**Kick-off: programmable hot plate for baking photoresist**

University and pilot-line cleanrooms need a bench hot plate that bakes resist on one wafer at a time, to stored recipes. We plan 500 a year at a works cost of about €900 each, tooling included.

**Work**
- Wafers of 100 x 0.525 mm and 150 x 0.675 mm (flat 57.5 mm), loaded with tweezers and located within 2 mm.
- Flat carriers up to 240 x 160 mm and 20 mm high, with any wafer locators removed.
- Plate up to 230 °C, heating at 25 °C/min or more as it passes 100 °C.
- Within ±2 °C across a 150 mm wafer at 100 °C.
- The wafer's back stays 0.05 to 0.15 mm off the plate.

**Use**
- Eight hours a day under a fume hood, by people in gloves.
- The wafer bakes under a cover. Opening it takes one hand and 15 N at most, and it needs no holding during loading.
- A 60 N push on the open cover's handle must neither damage it nor rock the unit.
- Resist solvent (PGMEA) vapour must not reach the electrics. A 25 ml spill on the plate must be caught. Cleaning is with isopropanol.
- The controls and their surround stay at 50 °C or less.

**Site**
- 220 V single phase through an IEC C14 inlet. Two units share a 16 A circuit, so 8 A each.
- Bench space 420 mm wide and 600 mm deep, and 600 mm of height, all with the cover open and the cord left out.
- One person carries it: 22 kg at most.

**Safety and service**
- No single control fault may take the plate past 330 °C. After such a trip, heating stays off until the mains is switched off.
- 0.1 ohm or less from the inlet's earth pin to any metal a user can touch.
- A burnt-out heating element must be replaceable without scrapping the plate.

Processes and suppliers are open.

---

**What the brief fixes**

The plate must hold a 240 x 160 carrier, so I take a face of 280 x 200 mm. I rate it for 260 °C to keep margin over 230 °C. The worst mechanical case is the 60 N push on the open cover. The worst thermal case is a heater stuck on.

**Decisions**

1. **Electrics go under the plate.** The insulated tray round the plate is 366 mm wide. Beside it the allowed 420 mm leaves 54 mm. The solid-state relay on its heat sink takes 49 mm of that even on edge, which leaves 5 mm for walls and an air gap. So a base of 370 x 450 x 114 mm holds the electrics, and the hot tray stands above it.

2. **The platen is aluminium 6061, 20 mm thick.** Its volume is about 870 cm³: 2.35 kg in aluminium, 7.7 kg in copper. Even without the ballast, copper would take the unit from about 18 kg to over 23 kg, and it costs more.

3. **Four cartridge heaters of 375 W.** Platen and heaters store about 2.35 x 900 + 0.35 x 500 = 2,290 J/K, so 25 °C/min takes 950 W before losses. I fit 1,500 W, which draws 1,500 / 220 = 6.8 A. A cast-in element would heat as well, but a burnt-out one scraps the plate. The cartridges lie in 10 mm bores right through the 250 mm body, so a spent one is driven out from the far end. Their load is 375 W over 78.5 cm², or 4.8 W/cm².

4. **The platen may grow, but stays centred.** From 20 to 260 °C its 280 mm grows by about 1.6 mm. Four legs slide in radial slots in a stainless well, and the body has 3 mm a side in its window. The legs are stainless, 8 mm thick and 19 mm high. All four pass about 4 x 0.016 x 50 / 19 = 0.17 W/K, about 35 W at 205 °C difference. Aluminium legs would conduct ten times as well.

5. **Wafers stand on balls.** Laying them on the plate breaks the gap rule. Six 3 mm sapphire balls on a 60 mm circle stand 0.1 mm above the ground face, 0.085 mm after hard anodising. Four lift-out alumina pins locate the rim, with a second set of holes for 100 mm wafers. A groove 16 wide and 2 deep runs from the front edge to 12 mm under the smaller wafer's rim, for the tweezers.

6. **Spills fall into a gutter.** The platen's top is a 5 mm eave that overhangs the window, with a drip groove beneath. It drips into a gutter 12 wide and 3 deep in the aluminium lid seat. Over a 947 mm run, less the rounded corners, that holds 32 ml.

7. **Vapour's direct way down into the base is closed.** The well is folded from 1 mm stainless with welded corners, and keeps the ceramic fibre board away from the wafer. All leads from the well leave through one silicone sleeve, whose end closes round them. Vapour leaves the lid by 1.5 mm slits under its front and rear walls, into the fume hood.

8. **Air gaps keep the base cool.** Two tiers of four stainless posts carry the tray 44 mm above the base. Two 1 mm stainless shields between them leave air gaps of 18, 18 and 6 mm. A fan draws air through the floor, past the relay's heat sink and out at the rear.

9. **The lid is hinged and has no spring.** A lift-off lid of 330 x 250 mm needs a place to lie while hot; beside the base that makes at least 620 mm. Without its hinge leaves, which add little leverage, the hinged lid weighs about 1.4 kg, centred 156 mm from the pins, with the knob at 251 mm. Lifting takes 1.4 x 9.81 x 156 / 251 = 8.5 N, so a spring earns nothing. At 100° the weight lies about 45 mm behind the pins, and heels on the hinge leaves rest on the brackets.

10. **Hinges sized by the push.** 60 N x 251 mm on heels 16.5 mm below the pins gives about 910 N. If the hinge nearer the knob takes it all, and its two arms share it evenly, each of its pins sees about 500 N. With 5 mm between ear centres, a 5 mm pin is bent to at most 500 x 5 / 12.3 = 204 MPa, which hard bronze bears. The same push would rock the bare unit, so a steel plate of 320 x 85 x 12 mm lies under the floor as ballast, behind the air slots. It weighs 2.5 kg.

11. **Two separate ways to cut the heat.** A solid-state relay pulses the heaters. A two-pole safety relay in series opens both conductors. A bimetal cut-out on the platen opens at 300 °C and removes the drive from both, and a latch on the control board holds them off until the mains is switched off.

12. **Controls on a 45° slope.** A 5 inch touch screen gives targets large enough for gloves. It sits in front of the hot tray, behind a moulded bezel with a foam seal.

**Making 500 a year**

- *Base*: 1.5 mm DC01, laser-cut, bent and powder-coated, with hood and sides welded together. A die-cast base would need a large tool, which the cost aim can't carry.
- *Tray, well, lid, shields, hinges*: 304 sheet, laser-cut and bent. Pan, well and lid are welded at the corners. The lid's symbol is milled into the flat blank.
- *Ballast*: 12 mm 304 plate, laser-cut and left bare, so that its screws earth it.
- *Platen*: milled, bored, stress-relieved, ground and hard-anodised, then the balls are staked in.
- *Lid seat*: 5 mm 5052 plate, laser-cut, gutter milled.
- *Posts, legs, hinge pins, knob*: turned from bar.
- *Insulation*: routed from board.
- *Smaller pieces*: guide pins pressed and fired, heat sink sawn from 6063 profile, foam seal laser-cut, control board assembled on FR4.
- *Bezel and lead sleeve*: moulded, each with a small tool.
- *Bought*: heaters, sapphire balls, terminal block, Pt100, cut-out, relays, 12 V supply, fan, screen, inlet, cord, wiring, feet and fasteners.

**Assembly**

1. Weld and coat the base shell, then fit bezel, screen and terminal block.
2. Fit balls, heaters, sensor, legs and cut-out to the platen.
3. Screw seat, cover and well together, thread the leads through the sleeve, and screw the well to the legs.
4. Build posts and shields onto the tray pan, fix them to the base, and lay in the insulation.
5. Join cover and pan with two front screws and the hinge brackets' four.
6. Fit the ballast and the electrics to the floor pan, wire it beside the unit, and close it.
7. Set the guide pins and pin on the lid.
8. Test earth, insulation and trip, then calibrate.

**Check against the brief**

- *Wafers and carriers*: met for wafers; for carriers, in size only. The lid clears the platen by 23.5 mm. A carrier's weight must lie within 26 mm of the middle, or it tips on the balls. The brief sets no such limit: unless the buyer agrees to it, more balls are needed outside the wafer.
- *Location within 2 mm*: met, about 1.3 mm at 230 °C, where the pins have moved out 0.4 mm. The wafer's flat must lie between pins.
- *230 °C*: to be tested; rated for 260 °C.
- *25 °C/min*: to be tested; 39 °C/min before losses, about 35 expected.
- *±2 °C*: to be tested.
- *Gap*: 0.085 mm nominal; to be tested across the wafer, as the platen's flatness uses up part of the band.
- *Lid*: met, about 9 N of the 15 N allowed, and it stays open.
- *60 N push*: to be tested. Without ballast the front feet would lift at an estimated 54 N, and a sideways push would lift the right feet at about 18 x 9.81 x 155 / 481 = 57 N. The ballast lies 302 mm ahead of the rear feet and adds 2.5 x 9.81 x 302 / 481 = 15 N to the first, which makes 69 N. The second becomes 20.5 x 9.81 x 155 / 481 = 65 N. As the masses are estimates, rocking is to be tested; so is bending.
- *Vapour*: to be tested, with the sleeve's temperature. The fan also draws fume-hood air in through the floor, so the air in the base must be sampled during a bake. If it carries PGMEA, the intake needs a duct from clean air.
- *Spill*: met in volume, 32 ml for 25 ml; a fast pour over one edge is to be tested.
- *Controls at 50 °C, gloved use, isopropanol on the bezel's paint*: to be tested.
- *Current and inlet*: met, 6.9 A of 8 A with the 12 V supply, through a C14 inlet with a 10 A fuse.
- *Space*: met. 372 mm wide over the knob; with the lid open, 504 mm deep and 514 mm high, within 420 x 600 x 600 mm.
- *Mass*: to be weighed; about 20.5 kg with the ballast.
- *330 °C limit and latch*: to be tested at full heat demand.
- *Earth*: to be tested. Platen, tray and lid each have their own wire; the ballast is earthed by its screws, through nuts pressed into the floor pan.
- *Heater replacement*: met, but the floor pan, lid, tray cover and platen must come off first.
- *Stored recipes, eight hours a day*: not shown. The control board's software isn't in the model yet; it and full days of baking are to be tested.
- *Cost*: not costed; the sum against €900, tooling included, must be done before release. Folded sheet, the aluminium platen, two small moulds and the springless lid serve it.

**Trade-offs**

- The lid has no stay and lands with about 1.9 J if dropped. That is under half the 4 J at which ISO 14120 lets a powered guard close without a protective device, so I fit no damper.
- Its single skin gets hot; only the knob is for hands. Whether gloves can hold it after a long bake at 230 °C is to be tested; if not, it needs a longer neck. A label or print might not outlast heat and isopropanol, so a hot-surface symbol 54 mm high is engraved 0.5 mm deep in the lid's top.
- For service the unit lies on its right side, where the knob stands 2 mm proud, so it needs a soft mat.

design.py (build123d, millimetres) builds the pieces and their assembly, and ends with product, the parts list, where each made piece names the folder of its shop programs. Its other words: bodies: what moves as one, the first standing still; joins: how the copies of a body hold; joints: a tree, each at 0 in the pose drawn; after: joints that move first; holds_by: the pair that keeps a setting, or hand, or load; loose: taken away before the rest moves; stops: copies that meet at the end of a range; cables: drawn only; order: each copy with the way it comes from, and how far; show: about six seconds of the product at work; along: threaded on before the wire is fixed; carries: the load of its use; yearly: how many are made in a year; spec: the ratings, loads, sizes and flows of such a product; unit: two parts of one bought reducer or screw; harnesses: wires and cables with their ends, holds and runs, cut to length. Part 1 of 2:

FILE: design.py
"""Programmable hot plate for baking photoresist: 280 x 200 platen, 260 C, 220 V, 1500 W."""
from math import cos, radians, sin, sqrt

from build123d import *


SHEET, THIN = 1.5, 1.0  # both bend at an inner radius of one thickness
SEAM = 0.25  # between two folded walls at a corner; welded corners are drawn without their beads
CLEAR = {3: 3.4, 4: 4.5, 5: 5.5}  # ISO 273 clearance holes
WIDE = {3: 3.8, 4: 5.5}  # holes that take up bending, welding or shrinkage
CLINCH = {3: 4.2, 4: 5.4, 5: 6.4}  # holes for clinch nuts and standoffs
CLINCH_H = {3: 1.5, 4: 2, 5: 2}
UP = (Align.CENTER, Align.CENTER, Align.MIN)
DOWN = (Align.CENTER, Align.CENTER, Align.MAX)


def corners(x, y):
    return [(-x, -y), (x, -y), (-x, y), (x, y)]


def pair(pitch):
    return [(-pitch / 2, 0), (pitch / 2, 0)]


def circle(radius, count, start=0):
    return [(radius * cos(radians(a)), radius * sin(radians(a))) for a in range(start, 360, 360 // count)]


def places(frame, points, z=0):
    return [frame * Pos(x, y, z) for x, y in points]


# Base
BASE_W, BASE_H, LIP_H, SHOULDER_R = 370, 114, 14, 38
BASE_D = 450
SLOPE_RUN = BASE_H - LIP_H  # a slope of 45 degrees
FLANGE, FLANGE_HOLE = 20, 12
FOOT_D, FOOT_H, FOOT_X, FOOT_Y = 25, 20, 155, 18
FEET = [(x, y + BASE_D / 2) for x, y in corners(FOOT_X, BASE_D / 2 - FOOT_Y)]
BALLAST_W, BALLAST_D, BALLAST_T = 320, 85, 12  # 2.5 kg under the floor, behind its air slots
BALLAST_AT, BALLAST_HOLES = Pos(0, 130), corners(50, 20)
FLOOR_SCREWS = [(side * (BASE_W / 2 - FLANGE_HOLE), y) for side in (-1, 1) for y in (60, 225, 390)]
REAR_SCREWS = [(x, BASE_H - FLANGE_HOLE) for x in (-140, 0, 140)]

# Bezel and screen
BEZEL_W, BEZEL_L, BEZEL_R, BEZEL_H, BEZEL_UP = 198, 114, 10, 9, 68
SKIRT, BEVEL, FLARE, WINDOW_LIP = 2, 9, 11, 1
BEZEL_WALL, DRAFT = 2.5, 0.1
VIEW_W, VIEW_L = 108, 65
GLASS_W, GLASS_L, GLASS_H, STANDOFF = 121, 76, 5.8, 8
GASKET_W, GASKET_T = 4, 3  # squeezed to 2.2
BEZEL_BOSSES, SCREEN_HOLES = corners(80, 36), corners(68, 32)

# Posts and shields
TRAY_Y = 275
POSTS = corners(100, 76)
POST_D, POST_H = 8, 18
STUD_L, RELIEF_D, RELIEF_W, POST_THREAD, POST_FLATS, FLATS_H = 8, 3.9, 1.5, 9.5, 7, 4  # M5 at both ends
COLLAR_D, COLLAR_H = 7.1, 6  # an M5 clinch standoff
SHIELD_W, SHIELD_D, SHIELD_LIP = 328, 250, 5
SLEEVE_D = 20
SLEEVE_WALL, SLEEVE_L, SLEEVE_FLANGE, SLEEVE_BARB, SLEEVE_NOSE, SLEEVE_SEAT = 2, 72, 26, 22, 5, 19.5
LEAD_HOLES = {"heaters": (3.5, 0, 7.2), "sensor": (-4.5, 0, 5), "earth": (-1, 5.5, 2.6)}  # x, y, diameter

# Tray and lid
TRAY_W, LID_W, LID_H, SEAT_T, VENT_SLIT = 366, 330, 34, 5, 1.5
TRAY_D, LID_D, LID_T, PAN_H, PAN_T, PAN_PLAY = 286, 250, 1.5, 40, 2, 0.4
PAN_W, PAN_D = TRAY_W - 2 * (THIN + PAN_PLAY), TRAY_D - 2 * (THIN + PAN_PLAY)
WELL_W, WELL_D, WELL_H, WELL_RIM = 280, 200, 25, 19
FLOOR_BOARD, SKIM = 15, 0.5  # each insulation board is skimmed, so that the well doesn't bear on it
GUTTER_OUT, GUTTER_W, GUTTER_H, GUTTER_R = 2, 12, 3, 2  # holds 32 ml
TRAY_SCREW_Z, FRONT_SCREWS = 21, pair(274)
SEAT_SCREWS = corners(153, 60) + corners(90, 113)
KNOB_D, KNOB_L, KNOB_EDGE = 24, 22, 2
NECK_D, NECK_L, KNOB_THREAD, KNOB_Y = 14, 10, 13, 30 - LID_D / 2

# Platen and heater
PLATEN_W, PLATEN_D, PLATEN_T, PLATEN_R, PLATEN_EDGE, GROWTH_GAP = 280, 200, 20, 15, 0.5, 3
BODY_W, BODY_D, BODY_R = 250, 180, 5
EAVE_T, DRIP_IN, DRIP_W, DRIP_H = 5, 3, 3, 1  # the top overhangs the seat's window and drips into its gutter
HEATER_D, HEATER_L, HEATER_UP, HEATER_PITCH = 10, BODY_W, 8.5, 52  # 5 W/cm2
HEATERS = [(0, (k - 1.5) * HEATER_PITCH) for k in range(4)]
NOTCH_W, NOTCH_X = 6, BODY_W / 2 - 3  # the leads leave downward
SET_SCREWS = [(NOTCH_X - 8, y) for _, y in HEATERS]  # on the unheated ends
LEG_H, LEG_FOOT, LEG_FLATS, SPIGOT, LEG_SLOT = 19, 14, 12, THIN + 0.2, POST_D + 0.3
LEGS = corners(115, HEATER_PITCH)
CUTOUT_X, CUTOUT_PITCH, PLATEN_EARTH, SENSOR_AT, SENSOR_H = -45, 24, (95, 0), LEAD_HOLES["sensor"][:2], 8
PLATEN_THREADS = [(5, 10, LEGS), (6, 10, [SENSOR_AT]), (4, 9, [PLATEN_EARTH]),  # size, depth, places
                  (3, 7, [(CUTOUT_X + x, y) for x, y in pair(CUTOUT_PITCH)] + SET_SCREWS)]
BALL_D, BALL_SEAT, PROXIMITY, SPOT_D, SPOT_H = 3, 2.97, 0.1, 6, 0.4  # the hard coat leaves a gap of 0.085
BALLS = circle(30, 6)
GUIDE_D, GUIDE_H, GUIDE_HOLE, GUIDE_DEPTH, GUIDE_PLAY = 10, 8, 3, 6, 0.5
GUIDES = {wafer: circle((wafer + GUIDE_D) / 2 + GUIDE_PLAY, 4, 45) for wafer in (100, 150)}
TWEEZER_W, TWEEZER_H, TWEEZER_Y = 16, 2, -46  # a groove from the front edge to under either wafer's rim

# Hinges, about their pins
HINGES, HINGE_SCREWS, HINGE_T = pair(240), pair(64), 2.5  # the leaves reach the lid's corners, where its side walls end
HINGE_W, PIN_BACK, PIN_UP, EAR_R, EAR_GAP, OPEN = 100, 13, 9.5, 7.5, 2.5, 100
HEEL_R = 1
HEEL = HEEL_R + (PIN_BACK - HINGE_T - HEEL_R - (EAR_R - HEEL_R) * sin(radians(OPEN))) / -cos(radians(OPEN))
PIN_D, PIN_L, PIN_HEAD_D, PIN_HEAD_H, PIN_HOLE = 5, 11, 8, 1.5, 5.2
GROOVE_D, GROOVE_W, GROOVE_Z = 4, 0.8, 8  # DIN 6799 4

# Electrics
BOARD_W, BOARD_D, BOARD_T, BOARD_R, BOARD_HOLES, BOARD_UP = 90, 70, 1.6, 3, corners(40, 30), 10
SINK_L, SINK_H, SINK_PLATE, SINK_W, FIN, FIN_PITCH, FINS, SINK_HOLES = 80, 26, 6, 104, 3, 9.5, 9, pair(92)
SSR_HOLES, RELAY_HOLES, SUPPLY_HOLES, INLET_HOLES = pair(47.6), pair(60), pair(55), pair(40)
FAN_HOLES, FAN_BORE = corners(35.75, 35.75), 76.4
INLET_W, INLET_H = 27.5, 47.5  # cut-out for an IEC 60320 C14 inlet with switch and fuse
FLOOR_EARTH, HOOD_EARTHS, WELL_EARTH, STRAP_X = (140, 385), [(120, 355), (-70, 330)], (5, 55), -30
LUG, LOCK = 0.8, 0.5  # each earth lug lies under a toothed washer and a nut or screw of its own
FLOOR_TIES = [(100, 320, 0), (100, 250, 0), (-75, 310, 0), (-110, 340, 0), (-90, 125, 0), (130, 60, 0),  # x, y, turn
              (60, 90, 90), (-55, 90, 90), (-135, 130, 0)]
ROOF_TIES = [(-40, 185, 0), (25, 132, 90), (120, 132, 90)]
CLIP_AT, CLIP_D, CLIP_T, CLIP_ARM = Pos(65, 315) * Rot(0, 0, 90), 7, 1.2, 11
BLOCK_AT, BLOCK_HOLES = Pos(103, 243), pair(40)

# Levels
TOP_Z = FOOT_H + BASE_H
PAN_Z = TOP_Z + 2 * (POST_H + THIN) + COLLAR_H
WELL_Z = PAN_Z + PAN_T + FLOOR_BOARD
PLATEN_Z = WELL_Z + THIN + LEG_H
TRAY_H = PAN_T + FLOOR_BOARD + WELL_H + THIN
LID_Z = PAN_Z + TRAY_H + SEAT_T
BRACKET_SCREW_Z = PAN_Z + TRAY_SCREW_Z - LID_Z - PIN_UP

# Frames on the base's sheets, with z out of the face
FLIP, FACE_FRONT, FACE_REAR = Rot(180, 0, 0), Rot(90, 0, 0), Rot(0, 0, 180) * Rot(90, 0, 0)
PANEL = Pos(0, 0, LIP_H) * Rot(45, 0, 0) * Pos(0, BEZEL_UP)
REAR = Pos(0, BASE_D - SHEET) * FACE_REAR
FAN_AT, INLET_AT = REAR * Pos(0, 50), REAR * Pos(-110, 50)
BOARD_AT, SINK_AT, RELAY_AT, SUPPLY_AT = Pos(-105, 215), Pos(0, 360), Pos(0, 240), Pos(0, 135) * Rot(0, 0, 90)
HINGE_HOLES = [(x + dx, 0) for x, _ in HINGES for dx, _ in HINGE_SCREWS]
TRAY_FRONT = places(Pos(0, -TRAY_D / 2, TRAY_SCREW_Z) * FACE_FRONT, FRONT_SCREWS)
TRAY_REAR = places(Pos(0, TRAY_D / 2, TRAY_SCREW_Z) * FACE_REAR, HINGE_HOLES)
LID_REAR = places(Pos(0, LID_D / 2, PIN_UP) * FACE_REAR, HINGE_HOLES)
TRAY_STUD = Pos(STRAP_X, TRAY_D / 2, TRAY_SCREW_Z) * FACE_REAR
LID_STUD = Pos(STRAP_X, LID_D / 2, LID_H / 2) * FACE_REAR
KNOB_AT = Pos(LID_W / 2, KNOB_Y, LID_H / 2) * Rot(0, 90, 0)


def bent(t, *outside, radius=None):
    """Section of a bent sheet, from the corners of its outer face taken anticlockwise."""
    with BuildSketch() as section:
        with BuildLine():
            FilletPolyline(*outside, radius=radius or 2 * t)
            offset(amount=t, side=Side.LEFT)
        make_face()
    return section.sketch


def channel(t, width, height):
    return bent(t, (-width / 2, height), (-width / 2, 0), (width / 2, 0), (width / 2, height))


def arch(t, width, height, start=0):
    return bent(t, (width / 2, start), (width / 2, height), (-width / 2, height), (-width / 2, start))


def tub(t, width, depth, height, rim=0):
    """A box folded from one sheet, with outward rims if given; the long walls lap the short ones."""
    bend, under = 2 * t, height - t
    wall = height - bend * (2 if rim else 1)
    with BuildPart() as box:
        for plane, a, along, short in (Plane.YZ, depth / 2, width, 0), (Plane.XZ, width / 2, depth, t + SEAM):
            hat = (-a - rim, under), (-a, under), (-a, 0), (a, 0), (a, under), (a + rim, under)
            section = bent(t, *hat, radius=[t, bend, bend, t]) if rim else channel(t, 2 * a, height)
            with BuildSketch(plane):
                add(section)
            extrude(amount=along / 2 - bend, both=True)
            with BuildSketch(plane):  # the walls run on into the corners
                add(section)
                with Locations((0, bend + wall / 2)):
                    Rectangle(3 * a, wall, mode=Mode.INTERSECT)
            extrude(amount=along / 2 - short, both=True)
    return box.part


HOOD_LINE = [(BASE_D, BASE_H), (SLOPE_RUN, BASE_H), (0, LIP_H), (0, 0)]
HOOD_RADII = [2 * SHEET, SHOULDER_R, 2 * SHEET]


def make_hood():
    with BuildPart() as hood:
        with BuildSketch(Plane.YZ):
            add(bent(SHEET, (BASE_D, BASE_H - FLANGE), *HOOD_LINE, radius=HOOD_RADII))
        extrude(amount=BASE_W / 2, both=True)
        with BuildSketch(PANEL):
            RectangleRounded(GLASS_W + 2, GLASS_L + 2, 1)
            with Locations(SCREEN_HOLES):
                Circle(CLINCH[3] / 2)
            with Locations(BEZEL_BOSSES):
                Circle(WIDE[3] / 2)
        with BuildSketch(Plane.XY.offset(BASE_H)):
            with Locations((0, TRAY_Y)):
                Circle(SLEEVE_D / 2 + 0.1)
                with Locations(POSTS):
                    Circle(CLEAR[5] / 2)
            with Locations(places(BLOCK_AT, BLOCK_HOLES)):
                Circle(CLINCH[4] / 2)
            with Locations(*HOOD_EARTHS, CLIP_AT):
                Circle(2)
        with BuildSketch(*places(REAR, REAR_SCREWS, SHEET)):
            Circle(WIDE[4] / 2)
        extrude(amount=-SHEET, mode=Mode.SUBTRACT)
    return hood.part


def make_right_side():
    with BuildPart() as side:
        with BuildSketch(Plane.XZ):
            add(bent(SHEET, (-FLANGE, SHEET), (0, SHEET), (0, BASE_H)))
        extrude(amount=-BASE_D)
        with BuildSketch(Plane.YZ):  # the hood's inside
            with BuildLine():
                FilletPolyline((BASE_D, 0), *HOOD_LINE, radius=HOOD_RADII)
                Line((0, 0), (BASE_D, 0))
            make_face()
            offset(amount=-SHEET)
        extrude(amount=-FLANGE, mode=Mode.INTERSECT)
        with Locations((0, BASE_D)):  # lets the rear wall pass
            Box(2 * FLANGE, 8 * SHEET, 3 * SHEET, align=UP, mode=Mode.SUBTRACT)
        with Locations([(-FLANGE_HOLE, y) for x, y in FLOOR_SCREWS if x > 0]):
            Hole(CLINCH[4] / 2)
    return side.part


def make_left_side():
    return make_right_side().mirror(Plane.YZ)


def make_floor_pan():
    with BuildPart() as pan:
        with BuildSketch(Plane.YZ):
            add(bent(SHEET, (2, 11), (2, 0), (BASE_D - SHEET, 0), (BASE_D - SHEET, BASE_H - 4)))
        extrude(amount=BASE_W / 2 - 2, both=True)
        with Locations(pair(BASE_W)):  # the front rim ends short of the sides' flanges
            Box(2 * FLANGE + 2, 2 * (2 + 2 * SHEET), LIP_H, align=UP, mode=Mode.SUBTRACT)
        with BuildSketch(Plane.XY.offset(SHEET)):
            with Locations(*FEET, *places(BALLAST_AT, BALLAST_HOLES)):
                Circle(CLINCH[5] / 2)
            with Locations(FLOOR_SCREWS):
                Circle(WIDE[4] / 2)
            with Locations(places(SINK_AT, SINK_HOLES)):
                Circle(CLEAR[4] / 2)
            with Locations(places(SUPPLY_AT, SUPPLY_HOLES)):
                Circle(CLEAR[3] / 2)
            with Locations(places(BOARD_AT, BOARD_HOLES) + places(RELAY_AT, RELAY_HOLES)):
                Circle(CLINCH[3] / 2)
            with Locations(FLOOR_EARTH):
                Circle(2)
            with Locations((0, 55)), GridLocations(10, 0, 21, 1):  # air inlet
                SlotOverall(50, 4, rotation=90)
        with BuildSketch(FAN_AT):
            for x in range(-35, 36, 7):  # air outlet and finger guard
                with Locations((x, 0)):
                    SlotOverall(round(sqrt(FAN_BORE**2 - 4 * x**2)), 4.5, rotation=90)
            with Locations(FAN_HOLES):
                Circle(CLEAR[4] / 2)
        with BuildSketch(INLET_AT):
            RectangleRounded(INLET_W, INLET_H, 2)
            with Locations(INLET_HOLES):
                Circle(CLEAR[3] / 2)
        with BuildSketch(*places(REAR, REAR_SCREWS)):
            Circle(CLINCH[4] / 2)
        extrude(amount=-SHEET, mode=Mode.SUBTRACT)
    return pan.part


def make_ballast():
    with BuildPart() as ballast:
        with BuildSketch():
            with Locations(BALLAST_AT):
                RectangleRounded(BALLAST_W, BALLAST_D, 5)
            with Locations(places(BALLAST_AT, BALLAST_HOLES)):
                Circle(CLEAR[5] / 2, mode=Mode.SUBTRACT)
            with Locations(places(SUPPLY_AT, SUPPLY_HOLES)):  # lets the power supply's screws through
                Circle(5, mode=Mode.SUBTRACT)
        extrude(amount=-BALLAST_T)
    return ballast.part


def bezel_form(outer, inner):
    """A frame between a rounded outside and a square window, each given as (level, inset) steps."""
    with BuildPart() as form:
        for z, inset in outer:
            with BuildSketch(Plane.XY.offset(z)):
                RectangleRounded(BEZEL_W - 2 * inset, BEZEL_L - 2 * inset, BEZEL_R - inset)
        loft(ruled=True)
        for z, inset in inner:
            with BuildSketch(Plane.XY.offset(z)):
                Rectangle(VIEW_W + 2 * inset, VIEW_L + 2 * inset)
        loft(ruled=True, mode=Mode.SUBTRACT)
    return form.part


def bezel_outside():
    return bezel_form([(0, 0), (SKIRT, DRAFT), (BEZEL_H, BEVEL)], [(0, 0), (WINDOW_LIP, DRAFT), (BEZEL_H, FLARE)])


def make_bezel():
    ceiling = BEZEL_H - BEZEL_WALL
    with BuildPart() as bezel:
        add(bezel_outside())
        add(bezel_form([(0, BEZEL_WALL), (ceiling, BEVEL + 0.5)], [(0, BEZEL_WALL), (ceiling, FLARE + 0.5)]), mode=Mode.SUBTRACT)
        with Locations(BEZEL_BOSSES):
            Cone(3, 3 + DRAFT, ceiling, align=UP)
        fillet(bezel.edges().filter_by_position(Axis.Z, ceiling - 0.01, ceiling + 0.01), 0.8)
        with Locations(BEZEL_BOSSES):
            Cylinder(1.2, ceiling + 0.6, align=UP, mode=Mode.SUBTRACT)
    return bezel.part


def make_screen_gasket():
    with BuildPart() as gasket:
        with BuildSketch():
            RectangleRounded(VIEW_W + 1 + 2 * GASKET_W, VIEW_L + 1 + 2 * GASKET_W, 2)
            RectangleRounded(VIEW_W + 1, VIEW_L + 1, 1, mode=Mode.SUBTRACT)
        extrude(amount=GASKET_T)
    return gasket.part


def make_ring(d, bore, height):
    with BuildPart() as ring:
        Cylinder(d / 2, height, align=UP)
        Hole(bore / 2)
    return ring.part


def make_post(height=POST_H, foot=0):
    """A male-female pillar; with a foot, it has a spigot under that and its spanner flats on it."""
    bottom = -SPIGOT if foot else 0
    with BuildPart() as post:
        with Locations((0, 0, height)):
            Cylinder(2.5, STUD_L, align=UP)
            chamfer(post.edges().sort_by(Axis.Z)[-1], 0.6)
            add(make_ring(POST_D, RELIEF_D, RELIEF_W), mode=Mode.SUBTRACT)
        if foot:
            Cylinder(foot / 2, FLATS_H, align=UP)
        with Locations((0, 0, bottom)):
            Cylinder(POST_D / 2, height - bottom, align=UP)
            Cylinder(2.5, POST_THREAD, align=UP, mode=Mode.SUBTRACT)
        with Locations((0, 0, 0 if foot else height - FLATS_H)), Locations(pair((LEG_FLATS if foot else POST_FLATS) + 2)):
            Box(2, LEG_FOOT, FLATS_H, align=UP, mode=Mode.SUBTRACT)
    return post.part


def make_platen_leg():
    return make_post(LEG_H, LEG_FOOT)


def sleeve_outside():
    with BuildPart() as sleeve:
        Cylinder(SLEEVE_D / 2, SLEEVE_L, align=DOWN)
        chamfer(sleeve.edges().sort_by(Axis.Z)[0], 1.5, SLEEVE_NOSE, reference=sleeve.faces().sort_by(Axis.Z)[0])
        Cylinder(SLEEVE_FLANGE / 2, SLEEVE_WALL, align=UP)
        with Locations((0, 0, -THIN)):  # a barb catches under the well
            Cone(SLEEVE_D / 2, SLEEVE_BARB / 2, 3, align=DOWN)
    return sleeve.part


def make_lead_sleeve():
    with BuildPart() as sleeve:
        add(sleeve_outside())
        with Locations((0, 0, SLEEVE_NOSE - SLEEVE_L)):  # the nose closes round the leads and keeps vapour out of the base
            Cylinder(SLEEVE_D / 2 - SLEEVE_WALL, SLEEVE_L, align=UP, mode=Mode.SUBTRACT)
        fillet(sleeve.edges(Select.LAST).filter_by(GeomType.CIRCLE).sort_by(Axis.Z)[-1], SLEEVE_WALL)
        for x, y, d in LEAD_HOLES.values():
            with Locations((x, y)):
                Hole(d / 2)
    return sleeve.part


def make_heat_shield():
    edge, knee = SHIELD_W / 2, SHIELD_W / 2 - SHIELD_LIP
    with BuildPart() as shield:
        with BuildSketch(Plane.XZ):
            add(bent(THIN, (-edge, SHIELD_LIP), (-knee, 0), (knee, 0), (edge, SHIELD_LIP)))
        extrude(amount=SHIELD_D / 2, both=True)
        Hole(SLEEVE_D / 2 + 1)
        with Locations(POSTS):
            Hole(CLEAR[5] / 2)
    return shield.part


def make_tray_pan():
    with BuildPart() as pan:
        add(tub(PAN_T, PAN_W, PAN_D, PAN_H))  # TIG-welded at the corners
        Hole(SLEEVE_D / 2 + 0.1)
        with Locations(POSTS):
            Hole(COLLAR_D / 2)
        with Locations(TRAY_FRONT + TRAY_REAR):
            Hole(CLINCH[5] / 2, THIN + PAN_PLAY + PAN_T)
    return pan.part


def make_platen_well():
    """Carries the platen and shuts the insulation off from it. Its corners and their reliefs are TIG-welded tight."""
    with BuildPart() as well:
        add(tub(THIN, WELL_W, WELL_D, WELL_H, WELL_RIM))
        Hole(SLEEVE_SEAT / 2)
        with Locations(SEAT_SCREWS):
            Hole(WIDE[3] / 2)
        with Locations(WELL_EARTH):
            Hole(2)
        with BuildSketch():  # radial slots let the platen grow about its middle
            for x, y in LEGS:
                SlotCenterPoint((x, y), (1.008 * x, 1.008 * y), LEG_SLOT)
        extrude(amount=THIN, mode=Mode.SUBTRACT)
    return well.part


def platen_outline(out=0):
    with BuildSketch() as outline:
        RectangleRounded(PLATEN_W + 2 * out, PLATEN_D + 2 * out, PLATEN_R + out)
    return outline.sketch


def platen_window(gap=GROWTH_GAP):
    with BuildSketch() as window:
        RectangleRounded(BODY_W + 2 * gap, BODY_D + 2 * gap, BODY_R + gap)
    return window.sketch


def make_tray_cover():
    with BuildPart() as cover:
        with BuildSketch(Plane.YZ):
            add(arch(THIN, TRAY_D, TRAY_H))
        extrude(amount=TRAY_W / 2 - 2 * THIN, both=True)  # the corners stay open
        with BuildSketch(Plane.XZ):
            add(arch(THIN, TRAY_W, TRAY_H))
        extrude(amount=TRAY_D / 2 - 2 * THIN, both=True)
        with BuildSketch(Plane.XY.offset(TRAY_H)):
            add(platen_window())
            with Locations(SEAT_SCREWS):
                Circle(CLEAR[3] / 2)
        extrude(amount=-THIN, mode=Mode.SUBTRACT)
        with Locations(TRAY_FRONT + TRAY_REAR):
            Hole(CLEAR[5] / 2, THIN)
        with Locations(TRAY_STUD):
            Hole(2, THIN)
    return cover.part


def make_lid_seat():
    with BuildPart() as seat:
        with BuildSketch():
            RectangleRounded(LID_W + 2, LID_D + 2, 1.5)
            add(platen_window(), mode=Mode.SUBTRACT)
        extrude(amount=SEAT_T)
        with BuildSketch(Plane.XY.offset(SEAT_T)):  # spill gutter
            add(platen_outline(GUTTER_OUT + GUTTER_W / 2))
            add(platen_outline(GUTTER_OUT - GUTTER_W / 2), mode=Mode.SUBTRACT)
        extrude(amount=-GUTTER_H, mode=Mode.SUBTRACT)
        fillet(seat.faces().filter_by(Plane.XY).sort_by(Axis.Z)[1].edges(), GUTTER_R)
        with Locations(SEAT_SCREWS):
            Hole(1.5)  # M3
    return seat.part


def make_floor_insulation():
    with BuildPart() as board:
        with BuildSketch():
            RectangleRounded(TRAY_W - 12, TRAY_D - 12, 3)
        extrude(amount=FLOOR_BOARD - SKIM)
        with Locations((0, 0), *LEGS):
            Hole(SLEEVE_D / 2 + 3)
    return board.part


def make_edge_insulation():
    with BuildPart() as board:
        with BuildSketch():
            RectangleRounded(TRAY_W - 9, TRAY_D - 18, 3)
            RectangleRounded(WELL_W + 4, WELL_D + 4, 3.5, mode=Mode.SUBTRACT)
        extrude(amount=WELL_H - SKIM)
        with Locations(SEAT_SCREWS):
            Hole(5)
    return board.part


def make_platen(staked=True):
    with BuildPart() as platen:
        with BuildSketch():
            add(platen_window(0))
        extrude(amount=PLATEN_T - EAVE_T)
        with BuildSketch(Plane.XY.offset(PLATEN_T)):
            add(platen_outline())
        extrude(amount=-EAVE_T)
        chamfer(platen.edges().group_by(Axis.Z)[-1], PLATEN_EDGE)
        with BuildSketch(Plane.XY.offset(PLATEN_T - EAVE_T)):  # drip groove
            add(platen_outline(DRIP_W / 2 - DRIP_IN))
            add(platen_outline(-DRIP_W / 2 - DRIP_IN), mode=Mode.SUBTRACT)
        extrude(amount=DRIP_H, mode=Mode.SUBTRACT)
        with BuildSketch(Plane.XY.offset(PLATEN_T)):
            SlotCenterPoint((0, -PLATEN_D / 2), (0, TWEEZER_Y), TWEEZER_W)
        extrude(amount=-TWEEZER_H, mode=Mode.SUBTRACT)
        with Locations(places(Pos(0, 0, HEATER_UP), HEATERS)):  # H7, right through, so that a spent heater can be driven out
            Cylinder(HEATER_D / 2, BODY_W, rotation=(0, 90, 0), mode=Mode.SUBTRACT)
        with BuildSketch():
            for _, y in HEATERS:
                SlotCenterPoint((BODY_W / 2, y), (NOTCH_X, y), NOTCH_W)
        extrude(amount=HEATER_UP, mode=Mode.SUBTRACT)
        for size, depth, points in PLATEN_THREADS:
            with Locations(points):
                Cylinder(size / 2, depth, align=UP, mode=Mode.SUBTRACT)
        with Locations(places(Pos(0, 0, PLATEN_T), GUIDES[100] + GUIDES[150])):
            Hole(GUIDE_HOLE / 2, GUIDE_DEPTH)
        with Locations(places(Pos(0, 0, PLATEN_T), BALLS)):
            CounterBoreHole(BALL_SEAT / 2, SPOT_D / 2, SPOT_H, BALL_D - PROXIMITY)
            if staked:  # a ring punch closes each rim over its ball, in a bare spot face that keeps the burr under the top
                with Locations((0, 0, -SPOT_H)):
                    add(FLIP * make_ring(BALL_SEAT, 2.7, 0.35))
                    add(FLIP * make_ring(4.2, 3.6, 0.1), mode=Mode.SUBTRACT)
    return platen.part


def make_guide_pin():
    with BuildPart() as pin:
        Cylinder(GUIDE_HOLE / 2 - 0.05, GUIDE_DEPTH - 1, align=DOWN)
        Cylinder(GUIDE_D / 2, 1, align=UP)
        with Locations((0, 0, 1)):  # the cone leads the wafer in
            Cone(GUIDE_D / 2, 1, GUIDE_H - 1, align=UP)
        fillet(pin.edges().sort_by(Axis.Z)[-1], 1)
    return pin.part


def hot_symbol():
    """Hot surface: a triangle round three waves over a bar, in lines 2 wide."""
    wave = [(1.2 * sin(radians(30 * k)), k - 6) for k in range(13)]
    with BuildSketch() as symbol:
        for r, mode in (18, Mode.ADD), (16, Mode.SUBTRACT):
            Polygon((-r * sqrt(3), -r), (r * sqrt(3), -r), (0, 2 * r), align=None, mode=mode)
        with Locations((0, -10)):
            Rectangle(22, 2)
        with Locations((-7, 0), (0, 0), (7, 0)):
            Polygon(*[(x + 1, y) for x, y in wave], *[(x - 1, y) for x, y in reversed(wave)], align=None)
    return symbol.sketch


def make_lid():
    bend = 2 * LID_T
    with BuildPart() as lid:
        with BuildSketch(Plane.YZ):
            add(arch(LID_T, LID_D, LID_H, VENT_SLIT))  # solvent leaves under these two walls
        extrude(amount=LID_W / 2 - bend, both=True)
        with BuildSketch(Plane.XZ):
            add(arch(LID_T, LID_W, LID_H))
        extrude(amount=LID_D / 2 - bend, both=True)
        with Locations((0, 0, VENT_SLIT)), GridLocations(0, LID_D - LID_T, 1, 2):  # the corners overlap and are TIG-welded
            Box(LID_W, LID_T, LID_H - VENT_SLIT - bend, align=UP)
        with Locations(pair(LID_W - LID_T)):
            Box(LID_T, LID_D - 2 * (LID_T + SEAM), LID_H - bend, align=UP)
        with BuildSketch(Pos(0, -60, LID_H)):  # engraved, to outlast heat and isopropanol
            add(hot_symbol())
        extrude(amount=-0.5, mode=Mode.SUBTRACT)
        with Locations(LID_REAR):
            Hole(CLINCH[4] / 2, LID_T)
        with Locations(LID_STUD):
            Hole(2, LID_T)
        with Locations(KNOB_AT):
            Hole(CLEAR[5] / 2, LID_T)
    return lid.part


def make_knob():
    with BuildPart() as knob:
        with Locations((0, 0, NECK_L)):
            Cylinder(KNOB_D / 2, KNOB_L - NECK_L, align=UP)
        fillet(knob.edges().filter_by(GeomType.CIRCLE), KNOB_EDGE)
        Cylinder(NECK_D / 2, NECK_L, align=UP)
        Cylinder(2.5, KNOB_THREAD, align=UP, mode=Mode.SUBTRACT)  # M5
    return knob.part


def make_hinge_bracket():
    foot, top, root = BRACKET_SCREW_Z - 17, -EAR_R - 2, 2 * HINGE_T - PIN_BACK
    with BuildPart() as bracket:
        with BuildSketch(Pos(0, -PIN_BACK, foot)):
            add(channel(HINGE_T, HINGE_W, PIN_BACK + EAR_R))
        extrude(amount=EAR_R - foot)
        with BuildSketch(Plane.YZ) as ear:
            Polygon((-PIN_BACK, foot), (EAR_R, foot), (EAR_R, EAR_R), (root, EAR_R), (root, top), (-PIN_BACK, top), align=None)
            fillet(ear.vertices().group_by(Axis.X)[-1] + [ear.vertices().sort_by_distance((root, EAR_R, 0))[0]], EAR_R)
            Circle(PIN_HOLE / 2, mode=Mode.SUBTRACT)
        extrude(amount=HINGE_W, both=True, mode=Mode.INTERSECT)
        with Locations(places(Pos(0, -PIN_BACK, BRACKET_SCREW_Z) * FACE_FRONT, HINGE_SCREWS)):
            Hole(CLEAR[5] / 2, HINGE_T)
    return bracket.part


def make_hinge_leaf():
    wall, top = (LID_D - TRAY_D) / 2 - PIN_BACK, LID_H - 2 * LID_T - PIN_UP
    with BuildPart() as leaf:
        with BuildSketch(Pos(0, wall, -EAR_R)):
            add(channel(HINGE_T, HINGE_W - 2 * (HINGE_T + EAR_GAP), HEEL - wall))
        extrude(amount=top + EAR_R)
        with BuildSketch(Plane.YZ) as ear:  # the heel behind the pin stops the open lid
            Polygon((wall, -EAR_R), (HEEL, -EAR_R), (HEEL, 2), (wall + 10, top), (wall, top), align=None)
            fillet(ear.vertices().group_by(Axis.X)[-1], HEEL_R)
            Circle(PIN_HOLE / 2, mode=Mode.SUBTRACT)
        extrude(amount=HINGE_W, both=True, mode=Mode.INTERSECT)
        with Locations(places(Pos(0, wall) * FACE_FRONT, HINGE_SCREWS)):
            Hole(CLEAR[4] / 2, HINGE_T)
    return leaf.part


def make_hinge_pin():
    with BuildPart() as pin:
        Cylinder(PIN_D / 2, PIN_L, align=UP)
        chamfer(pin.edges().sort_by(Axis.Z)[-1], 0.3)
        Cylinder(PIN_HEAD_D / 2, PIN_HEAD_H, align=DOWN)
        with Locations((0, 0, GROOVE_Z)):
            add(make_ring(PIN_HEAD_D, GROOVE_D, GROOVE_W), mode=Mode.SUBTRACT)
    return pin.part


def sink_section():
    body = (FINS - 1) * FIN_PITCH + FIN
    with BuildSketch() as section:
        Rectangle(body, SINK_H, align=(Align.CENTER, Align.MIN))
        Rectangle(SINK_W, SINK_PLATE, align=(Align.CENTER, Align.MIN))
        with GridLocations(FIN_PITCH, 0, FINS - 1, 1):
            Rectangle(FIN_PITCH - FIN, 2 * (SINK_H - SINK_PLATE), mode=Mode.SUBTRACT)
        fillet(section.vertices(), 1)
    return section.sketch


def make_heat_sink():
    with BuildPart() as sink:
        with BuildSketch(Plane.XZ):
            add(sink_section())
        extrude(amount=SINK_L / 2, both=True)
        with Locations(SSR_HOLES + SINK_HOLES):
            Hole(2)  # M4
    return sink.part


def make_control_board():
    with BuildPart() as board:
        with BuildSketch():
            RectangleRounded(BOARD_W, BOARD_D, BOARD_R)
        extrude(amount=BOARD_T)
        with Locations(BOARD_HOLES):
            Hole(1.6)
    return board.part


# Bought units
def make_touch_screen():
    with BuildPart() as screen:
        Box(GLASS_W, GLASS_L, GLASS_H, align=UP)
        Box(144, 84, BOARD_T, align=DOWN)
        with Locations(SCREEN_HOLES):
            Hole(1.6)
        with Locations((-50, 0, -BOARD_T)):  # serial socket
            Box(12.4, 5.8, 7, align=DOWN)
    return screen.part


def make_foot():
    with BuildPart() as foot:
        Cone(10.5, FOOT_D / 2, FOOT_H, align=DOWN)
        fillet(foot.edges().group_by(Axis.Z)[0], 1.9)
        with Locations(Pos(0, 0, -FOOT_H) * FLIP):
            CounterBoreHole(2.65, 5.5, FOOT_H - 5.6)
    return foot.part


def make_solid_state_relay():
    with BuildPart() as relay:
        Box(60, 45, 23, align=UP)
        fillet(relay.edges().filter_by(Axis.Z), 2)
        with Locations(places(Pos(0, 0, 3), pair(60))):
            Box(22.4, 10, 20, align=UP, mode=Mode.SUBTRACT)
        with Locations(places(Pos(0, 0, 15), corners(24.3, 12.7))):  # terminals
            Box(12, 11, 8, align=UP, mode=Mode.SUBTRACT)
            Cylinder(3.5, 2.8, align=UP)
        with Locations(SSR_HOLES):
            Hole(CLEAR[4] / 2)
    return relay.part


def make_safety_relay():
    with BuildPart() as relay:
        Box(52, 34, 27, align=UP)
        Box(68, 14, 2, align=UP)
        with Locations(RELAY_HOLES):
            Hole(CLEAR[3] / 2)
        for x, width in (18, 6.3), (2, 6.3), (-18, 4.8):  # line, load and coil tabs
            with Locations((x, -8, 27), (x, 8, 27)):
                Box(width, 0.8, 8, align=UP)
    return relay.part


def make_power_supply():
    with BuildPart() as supply:
        Box(78, 51, 28, align=UP)
        with Locations((32, 0, 15)):
            Box(14, 51, 13, align=UP, mode=Mode.SUBTRACT)
            with GridLocations(0, 7.62, 1, 5):  # terminal screws
                Cylinder(2.7, 2.5, align=UP)
        with Locations((-7, 0, 28)), GridLocations(8, 8, 6, 4):
            Hole(2.5, 1)
        with Locations(SUPPLY_HOLES):
            Cylinder(1.5, 3.5, align=UP, mode=Mode.SUBTRACT)
    return supply.part


def make_fan_frame():
    with BuildPart() as frame:
        with BuildSketch(Plane.XY, Plane.XY.offset(21)):
            RectangleRounded(80, 80, 3.5)
        extrude(amount=4)
        Cylinder(39.8, 25, align=UP)
        Hole(FAN_BORE / 2)
        with BuildSketch():
            Circle(17.5)
            Rectangle(78, 4)
            Rectangle(4, 78)
        extrude(amount=3)
        with Locations(FAN_HOLES):
            Hole(2.15)
    return frame.part


def make_fan_rotor():
    with BuildPart() as rotor:
        with Locations((0, 0, 14)):
            Cylinder(17.5, 21)
            with PolarLocations(26, 7):
                Box(20, 18, 1, rotation=(50, 0, 0))
    return rotor.part


def coupler(play=0):
    """Outline of the IEC 60320 C13 and C14 coupler."""
    with BuildSketch() as outline:
        Rectangle(24.6 - play, 16.6 - play)
        chamfer(outline.vertices().group_by(Axis.Y)[-1], 5)
    return outline.sketch


COUPLER_AT, COUPLER_PINS, SWITCH_AT = Pos(0, -13.5, 3), [(-7, -2), (7, -2), (0, 2)], Pos(0, 14, 2)


def make_mains_inlet():
    with BuildPart() as inlet:
        with BuildSketch():
            RectangleRounded(31, 51.5, 2)
            SlotOverall(50, 12)
        extrude(amount=3)
        with BuildSketch():
            RectangleRounded(INLET_W - 0.4, INLET_H - 0.4, 2.3)
        extrude(amount=-24)
        with BuildSketch(COUPLER_AT):
            add(coupler())
        extrude(amount=-16.5, mode=Mode.SUBTRACT)
        with Locations(places(COUPLER_AT, COUPLER_PINS, -16.5)):
            Box(2, 4, 15, align=UP)
        with Locations(places(COUPLER_AT, COUPLER_PINS, -27) + places(SWITCH_AT, corners(4, 3.5), -26)):
            Box(0.8, 4.8, 8, align=DOWN)
        with Locations(SWITCH_AT):
            Box(19.2, 13, 16, mode=Mode.SUBTRACT)
        with Locations((0, 0.3, 3)):  # fuse drawer
            Box(24, 8, 1, mode=Mode.SUBTRACT)
        with Locations(places(Pos(0, 0, 3), INLET_HOLES)):
            CounterSinkHole(CLEAR[3] / 2, 3.36, counter_sink_angle=90)
    return inlet.part


def make_switch_rocker():
    with BuildPart() as rocker:
        with BuildSketch(Plane.XZ):
            Polygon((-8.2, -3), (8.2, -3), (8.8, 3.2), (0, 1.8), (-8.8, 3.2), align=None, rotation=9)
        extrude(amount=6.3, both=True)
    return rocker.part


def make_cord_connector():
    with BuildPart() as connector:
        with BuildSketch():
            add(coupler(0.6))
        extrude(amount=-16.5)
        with BuildSketch():
            RectangleRounded(28, 20, 4)
        extrude(amount=32, taper=5)
        Cone(7, 5, 52, align=UP)
        with Locations(COUPLER_PINS):  # the contacts grip the pins
            Box(1.96, 4.4, 16.5, align=DOWN, mode=Mode.SUBTRACT)
    return connector.part


def make_mains_plug():  # CEE 7/7
    with BuildPart() as plug:
        Cone(5, 12, 35, align=UP)
        with Locations((0, 0, 35)):
            Cylinder(18.5, 18, align=UP)
            with Locations(pair(19)):
                Cylinder(2.4, 37, align=UP)
    return plug.part


def make_terminal_block():
    with BuildPart() as block:
        Box(52, 22, 5, align=UP)
        Box(26, 22, 18, align=UP)
        with Locations(BLOCK_HOLES):
            Hole(CLEAR[4] / 2)
        with Locations(places(Pos(0, 0, 10) * FACE_FRONT, pair(12))):
            Hole(2)
        with Locations(places(Pos(0, 0, 18), corners(6, 5))):
            Hole(2.75, 3)
    return block.part


def make_cartridge_heater():
    with BuildPart() as heater:
        Cylinder(HEATER_D / 2 - 0.02, HEATER_L)
        chamfer(heater.edges().filter_by(GeomType.CIRCLE), 0.5)
    return heater.part


def make_thermal_cutout():
    with BuildPart() as cutout:
        with BuildSketch():
            SlotOverall(32, 8)
            Circle(9.7)
        extrude(amount=0.8)
        Cylinder(7.5, 13, align=UP)
        with Locations((0, -10, 13), (0, 10, 13)):  # flat tabs
            Box(6.3, 12, 0.8, align=UP)
        with Locations(pair(CUTOUT_PITCH)):
            Hole(CLEAR[3] / 2)
    return cutout.part


def make_sensor():
    with BuildPart() as sensor:
        with BuildSketch():
            RegularPolygon(4, 6, major_radius=False)
        extrude(amount=SENSOR_H - 2)
        Cylinder(3, 8, align=DOWN)
        Cylinder(2.5, SENSOR_H, align=UP)
    return sensor.part


def make_ball():
    with BuildPart() as ball:
        Sphere(BALL_D / 2)
    return ball.part


def make_wafer():  # SEMI M1: 150 x 0.675, flat 57.5
    with BuildPart() as wafer:
        Cylinder(75, 0.675, align=UP)
        split(bisect_by=Plane.XZ.offset(sqrt(75**2 - (57.5 / 2) ** 2)), keep=Keep.BOTTOM)
    return wafer.part


def make_tie_mount():
    with BuildPart() as mount:
        Box(19, 19, 1.5, align=UP)
        Box(6, 9, 4.5, align=UP)
        with Locations((0, 0, 1.5)):
            Box(6, 5, 1.8, align=UP, mode=Mode.SUBTRACT)
    return mount.part


def make_lead_clip():
    with BuildPart() as clip:
        with BuildSketch(Plane.XZ):
            with Locations((-CLIP_ARM, 0)):
                Rectangle(CLIP_ARM + 5, 2 * CLIP_T, align=Align.MIN)
                with Locations((0, CLIP_D / 2 + CLIP_T)):
                    Circle(CLIP_D / 2 + CLIP_T)
                    Circle(CLIP_D / 2, mode=Mode.SUBTRACT)
        extrude(amount=5, both=True)
        Hole(2.2)
    return clip.part


# Fasteners
def make_socket_screw(length, head_d=9.5, head_h=2.75, edge=2.4, key=3):  # M5; ISO 7380 unless the head is given
    with BuildPart() as screw:
        Cylinder(head_d / 2, head_h, align=UP)
        fillet(screw.edges().sort_by(Axis.Z)[-1], edge)
        Cylinder(2.5, length, align=DOWN)
        with BuildSketch(Plane.XY.offset(head_h)):
            RegularPolygon(key / 2, 6, major_radius=False)
        extrude(amount=-2, mode=Mode.SUBTRACT)
    return screw.part


def make_cap_screw(length):  # ISO 4762 M5
    return make_socket_screw(length, 8.5, 5, 0.5, 4)


def make_pan_screw(d, length):  # ISO 7045 head
    head_d, head_h = (8, 3.1) if d == 4 else (5.6, 2.4)
    with BuildPart() as screw:
        Cylinder(head_d / 2, head_h, align=UP)
        fillet(screw.edges().sort_by(Axis.Z)[-1], head_h / 2)
        Cylinder(d / 2, length, align=DOWN)
        with Locations((0, 0, head_h)):
            Box(d, d / 5, head_h, mode=Mode.SUBTRACT)
            Box(d / 5, d, head_h, mode=Mode.SUBTRACT)
    return screw.part


def make_inlet_screw():  # ISO 10642 M3x10
    with BuildPart() as screw:
        Cone(1.5, 3.36, 1.86, align=DOWN)
        Cylinder(1.5, 10, align=DOWN)
        with BuildSketch():
            RegularPolygon(1, 6, major_radius=False)
        extrude(amount=-1.2, mode=Mode.SUBTRACT)
    return screw.part


def make_set_screw():  # ISO 4026 M3x4
    with BuildPart() as screw:
        Cylinder(1.5, 4, align=DOWN)
        chamfer(screw.edges().sort_by(Axis.Z)[0], 0.35)
        with BuildSketch():
            RegularPolygon(0.75, 6, major_radius=False)
        extrude(amount=-1.5, mode=Mode.SUBTRACT)
    return screw.part


def make_nut(d, height=None):  # ISO 4032 unless the height is given
    with BuildPart() as nut:
        with BuildSketch():
            RegularPolygon({3: 5.5, 4: 7}[d] / 2, 6, major_radius=False)
        extrude(amount=height or 0.8 * d)
        Hole(d / 2)
    return nut.part


def make_clinch_nut(d):
    with BuildPart() as nut:
        Cylinder({3: 6.3, 4: 7.9, 5: 8.7}[d] / 2, CLINCH_H[d], align=UP)
        Cylinder(CLINCH[d] / 2, 0.9, align=DOWN)
        Hole(d / 2)
    return nut.part


def make_earth_stud(length):
    with BuildPart() as stud:
        Cylinder(2, length, align=UP)
    return stud.part


def make_toothed_washer():
    with BuildPart() as washer:
        add(make_ring(8, 4.3, LOCK))
        with PolarLocations(4, 8):
            Box(2, 1, 2, mode=Mode.SUBTRACT)
    return washer.part


def make_e_clip():
    with BuildPart() as clip:
        add(make_ring(9, GROOVE_D, 0.7))
        with Locations((3, 0)):
            Box(6, 3.3, 2, mode=Mode.SUBTRACT)
    return clip.part


def level(z):
    """The hot section's middle at height z."""
    return Pos(0, TRAY_Y, z)


def behind(frames, depth):
    """The same places on the far side of a wall."""
    return [frame * Pos(0, 0, -depth) * FLIP for frame in frames]

BASE = Pos(0, 0, FOOT_H)
FLOOR, TOP = Pos(0, 0, FOOT_H + SHEET), Pos(0, 0, TOP_Z)
PIVOT = Pos(0, TRAY_Y + TRAY_D / 2 + PIN_BACK, LID_Z + PIN_UP)
PINS = [hinge * Pos(side * HINGE_W / 2, 0) * Rot(0, -90 * side, 0) * Rot(0, 0, -90)
        for hinge in places(PIVOT, HINGES) for side in (-1, 1)]
HOOD_STUDS = behind(places(TOP, HOOD_EARTHS), SHEET)
EARTH_STUDS = [FLOOR * Pos(FLOOR_EARTH), HOOD_STUDS[0]]  # two lugs each
BOND_STUDS = [HOOD_STUDS[1], level(WELL_Z + THIN) * Pos(WELL_EARTH), level(PAN_Z) * TRAY_STUD, level(LID_Z) * LID_STUD]
LUGS = EARTH_STUDS + [at * Pos(0, 0, LUG + LOCK + 3.2) for at in EARTH_STUDS] + BOND_STUDS + [level(PLATEN_Z) * Pos(PLATEN_EARTH) * FLIP]
SCREEN, INLET, FAN = BASE * PANEL * Pos(0, 0, -STANDOFF), BASE * INLET_AT, BASE * FAN_AT * Pos(0, 0, -SHEET) * FLIP
SSR, RELAY, SUPPLY = FLOOR * SINK_AT * Pos(0, 0, SINK_H), FLOOR * RELAY_AT, FLOOR * SUPPLY_AT
BLOCK, CUTOUT = TOP * BLOCK_AT * Pos(0, 0, -SHEET - CLINCH_H[4]) * FLIP, level(PLATEN_Z) * Pos(CUTOUT_X, 0) * FLIP
CLIP, SLEEVE, SENSOR = TOP * CLIP_AT * Pos(0, 0, -SHEET) * FLIP, level(WELL_Z + THIN), level(PLATEN_Z) * Pos(SENSOR_AT) * FLIP
TIES = ([FLOOR * Pos(x, y) * Rot(0, 0, turn) for x, y, turn in FLOOR_TIES]
        + behind([TOP * Pos(x, y) * Rot(0, 0, turn) for x, y, turn in ROOF_TIES], SHEET))
PLUG = Pos(20, 560, 18.5) * Rot(0, -90, 0) * Rot(0, 0, 90)

if __name__ == "__main__":
    m3x6, m4x8, m5x8 = make_pan_screw(3, 6), make_pan_screw(4, 8), make_socket_screw(8)
    nut3, nut4, clinch4, clinch5 = make_nut(3), make_nut(4), make_clinch_nut(4), make_clinch_nut(5)
    washer, post = make_ring(10, 5.3, 1), make_post()
    shield_levels = [TOP_Z + POST_H, TOP_Z + 2 * POST_H + THIN]
    tray_holes = [level(PAN_Z) * at for at in TRAY_FRONT + TRAY_REAR]
    lid_holes = [level(LID_Z) * at for at in LID_REAR]
    assembly = Compound(children=[
        BASE * make_hood(),  # Hood-1
        BASE * Pos(-BASE_W / 2, 0) * make_left_side(),  # Left side-1
        BASE * Pos(BASE_W / 2, 0) * make_right_side(),  # Right side-1
        BASE * make_floor_pan(),  # Floor pan-1
        *[at * clinch4 for at in places(FLOOR, FLOOR_SCREWS, SHEET)],  # Side nut
        *[at * m4x8 for at in behind(places(BASE, FLOOR_SCREWS), 0)],  # Floor screw
        *[at * clinch4 for at in behind(places(BASE * REAR, REAR_SCREWS), SHEET)],  # Rear nut
        *[at * m4x8 for at in places(BASE * REAR, REAR_SCREWS, SHEET)],  # Rear screw
        *[at * make_foot() for at in places(BASE, FEET)],  # Foot
        *[at * clinch5 for at in places(FLOOR, FEET)],  # Foot nut
        *[at * make_socket_screw(12) for at in behind(places(BASE, FEET), 5.6)],  # Foot screw
        BASE * make_ballast(),  # Ballast-1
        *[at * clinch5 for at in places(FLOOR * BALLAST_AT, BALLAST_HOLES)],  # Ballast nut
        *[at * make_socket_screw(16) for at in behind(places(BASE * BALLAST_AT, BALLAST_HOLES), BALLAST_T)],  # Ballast screw
        BASE * PANEL * make_bezel(),  # Bezel-1
        *[at * make_pan_screw(3, 8) for at in behind(places(BASE * PANEL, BEZEL_BOSSES), SHEET)],  # Bezel screw
        SCREEN * make_touch_screen(),  # Touch screen-1
        SCREEN * Pos(0, 0, GLASS_H) * make_screen_gasket(),  # Screen gasket-1
        *[at * make_ring(CLINCH[3], 3, STANDOFF) for at in behind(places(BASE * PANEL, SCREEN_HOLES), 0)],  # Screen standoff
        *[at * m3x6 for at in behind(places(SCREEN, SCREEN_HOLES), BOARD_T)],  # Screen screw
        *[at * post for z in shield_levels for at in places(level(z - POST_H), POSTS)],  # Post
        *[level(z) * make_heat_shield() for z in shield_levels],  # Heat shield
        *[at * make_ring(COLLAR_D, 5, PAN_T + COLLAR_H) for at in behind(places(level(PAN_Z), POSTS, PAN_T), 0)],  # Post collar
        *[at * washer for at in behind(places(level(TOP_Z), POSTS), SHEET)],  # Post washer
        *[at * make_cap_screw(10) for at in behind(places(level(TOP_Z), POSTS), SHEET + 1)],  # Post screw
        SLEEVE * make_lead_sleeve(),  # Lead sleeve-1
        level(PAN_Z) * make_tray_pan(),  # Tray pan-1
        level(PAN_Z) * make_tray_cover(),  # Tray cover-1
        *[at * clinch5 for at in behind(tray_holes, THIN + PAN_PLAY + PAN_T)],  # Tray nut
        *[at * m5x8 for at in tray_holes[:2]],  # Front screw
        *[at * Pos(0, 0, HINGE_T) * m5x8 for at in tray_holes[2:]],  # Bracket screw
        level(PAN_Z + TRAY_H) * make_lid_seat(),  # Lid seat-1
        level(WELL_Z) * make_platen_well(),  # Platen well-1
        *[at * m3x6 for at in behind(places(level(PAN_Z + TRAY_H), SEAT_SCREWS), 2 * THIN)],  # Seat screw
        level(PAN_Z + PAN_T) * make_floor_insulation(),  # Floor insulation-1
        level(WELL_Z - SKIM) * make_edge_insulation(),  # Edge insulation-1
        *[at * make_platen_leg() for at in places(level(WELL_Z), LEGS, THIN)],  # Platen leg
        *[at * make_ring(15, 5.3, 1) for at in behind(places(level(WELL_Z), LEGS, THIN), SPIGOT)],  # Platen washer
        *[at * m5x8 for at in behind(places(level(WELL_Z), LEGS, THIN), SPIGOT + 1)],  # Platen screw
        *[at * Rot(0, 90, 0) * make_cartridge_heater() for at in places(level(PLATEN_Z), HEATERS, HEATER_UP)],  # Cartridge heater
        *[at * make_set_screw() for at in behind(places(level(PLATEN_Z), SET_SCREWS, HEATER_UP), HEATER_D / 2 - 0.02 + 4)],  # Heater screw
        level(PLATEN_Z) * make_platen(),  # Platen-1
        *[at * make_ball() for at in places(level(PLATEN_Z + PLATEN_T), BALLS, PROXIMITY - BALL_D / 2)],  # Proximity ball
        *[at * make_guide_pin() for at in places(level(PLATEN_Z + PLATEN_T), GUIDES[150])],  # Guide pin
        level(PLATEN_Z + PLATEN_T + PROXIMITY) * make_wafer(),  # Wafer-1
        SENSOR * make_sensor(),  # Pt100 sensor-1
        CUTOUT * make_thermal_cutout(),  # Thermal cut-out-1
        *[at * m3x6 for at in places(CUTOUT, pair(CUTOUT_PITCH), 0.8)],  # Cut-out screw
        level(LID_Z) * make_lid(),  # Lid-1
        level(LID_Z) * KNOB_AT * make_knob(),  # Knob-1
        level(LID_Z) * KNOB_AT * Pos(0, 0, -LID_T) * FLIP * make_socket_screw(12),  # Knob screw-1
        *[at * make_hinge_bracket() for at in places(PIVOT, HINGES)],  # Hinge bracket
        *[at * make_hinge_leaf() for at in places(PIVOT, HINGES)],  # Hinge leaf
        *[at * clinch4 for at in behind(lid_holes, LID_T)],  # Leaf nut
        *[at * Pos(0, 0, HINGE_T) * m4x8 for at in lid_holes],  # Leaf screw
        *[at * make_hinge_pin() for at in PINS],  # Hinge pin
        *[at * Pos(0, 0, HINGE_T) * make_ring(15, 5.3, 2) for at in PINS],  # Hinge washer
        *[at * Pos(0, 0, GROOVE_Z + 0.05) * make_e_clip() for at in PINS],  # E-clip
        BASE * BOARD_AT * Pos(0, 0, BOARD_UP) * make_control_board(),  # Control board-1
        *[at * make_ring(CLINCH[3], 3, BOARD_UP) for at in places(BASE * BOARD_AT, BOARD_HOLES)],  # Board standoff
        *[at * m3x6 for at in places(BASE * BOARD_AT, BOARD_HOLES, BOARD_UP + BOARD_T)],  # Board screw
        FLOOR * SINK_AT * make_heat_sink(),  # Heat sink-1
        *[at * m4x8 for at in behind(places(BASE * SINK_AT, SINK_HOLES), 0)],  # Sink screw
        SSR * make_solid_state_relay(),  # Solid state relay-1
        *[at * make_pan_screw(4, 10) for at in places(SSR, SSR_HOLES, 3)],  # SSR screw
        RELAY * make_safety_relay(),  # Safety relay-1
        *[at * make_pan_screw(3, 8) for at in places(RELAY, RELAY_HOLES, 2)],  # Relay screw
        *[at * make_clinch_nut(3) for at in behind(places(RELAY, RELAY_HOLES), SHEET)],  # Relay nut
        SUPPLY * make_power_supply(),  # Power supply-1
        *[at * make_ring(7, 3.2, 0.5) for at in behind(places(SUPPLY, SUPPLY_HOLES), SHEET)],  # Supply washer
        *[at * make_pan_screw(3, 4) for at in behind(places(SUPPLY, SUPPLY_HOLES), SHEET + 0.5)],  # Supply screw
        FAN * make_fan_frame(),  # Fan frame-1
        FAN * make_fan_rotor(),  # Fan rotor-1
        *[at * make_pan_screw(4, 12) for at in places(BASE * FAN_AT, FAN_HOLES)],  # Fan screw
        *[at * make_nut(4, 5) for at in places(FAN, FAN_HOLES, 4)],  # Fan nut
        INLET * make_mains_inlet(),  # Mains inlet-1
        INLET * SWITCH_AT * make_switch_rocker(),  # Switch rocker-1
        *[at * make_inlet_screw() for at in places(INLET, INLET_HOLES, 3)],  # Inlet screw
        *[at * nut3 for at in behind(places(INLET, INLET_HOLES), SHEET)],  # Inlet nut
        INLET * COUPLER_AT * make_cord_connector(),  # Cord connector-1
        PLUG * make_mains_plug(),  # Mains plug-1
        BLOCK * make_terminal_block(),  # Terminal block-1
        *[at * make_pan_screw(4, 16) for at in places(TOP * BLOCK_AT, BLOCK_HOLES)],  # Block screw
        *[at * clinch4 for at in places(BLOCK, BLOCK_HOLES, -CLINCH_H[4])],  # Hood nut
        *[at * nut4 for at in places(BLOCK, BLOCK_HOLES, 5)],  # Block nut
        CLIP * Pos(0, 0, -SHEET) * make_earth_stud(10),  # Clip stud-1
        CLIP * make_lead_clip(),  # Lead clip-1
        CLIP * Pos(0, 0, 2 * CLIP_T) * make_ring(9, 4.3, 0.8),  # Clip washer-1
        CLIP * Pos(0, 0, 2 * CLIP_T + 0.8) * nut4,  # Clip nut-1
        *[at * Pos(0, 0, -SHEET) * make_earth_stud(12) for at in EARTH_STUDS],  # Earth stud
        *[at * Pos(0, 0, -t) * make_earth_stud(8) for at, t in zip(BOND_STUDS, (SHEET, THIN, THIN, LID_T))],  # Bond stud
        *[at * Pos(0, 0, LUG) * make_toothed_washer() for at in LUGS],  # Toothed washer
        *[at * Pos(0, 0, LUG + LOCK) * nut4 for at in LUGS[:-1]],  # Earth nut
        LUGS[-1] * Pos(0, 0, LUG + LOCK) * m4x8,  # Earth screw-1
        *[at * make_tie_mount() for at in TIES],  # Tie mount
    ])


def copies(name, last, first=1):
    return [f"{name}-{k}" for k in range(first, last + 1)]


def made(material, finish, *names, **more):
    return {name: {"folder": name.lower().replace(" ", "_"), "material": material, "finish": finish, **more} for name in names}


def standard(size, *names):
    return {name: {"bought": size, "finish": "stainless steel"} for name in names}
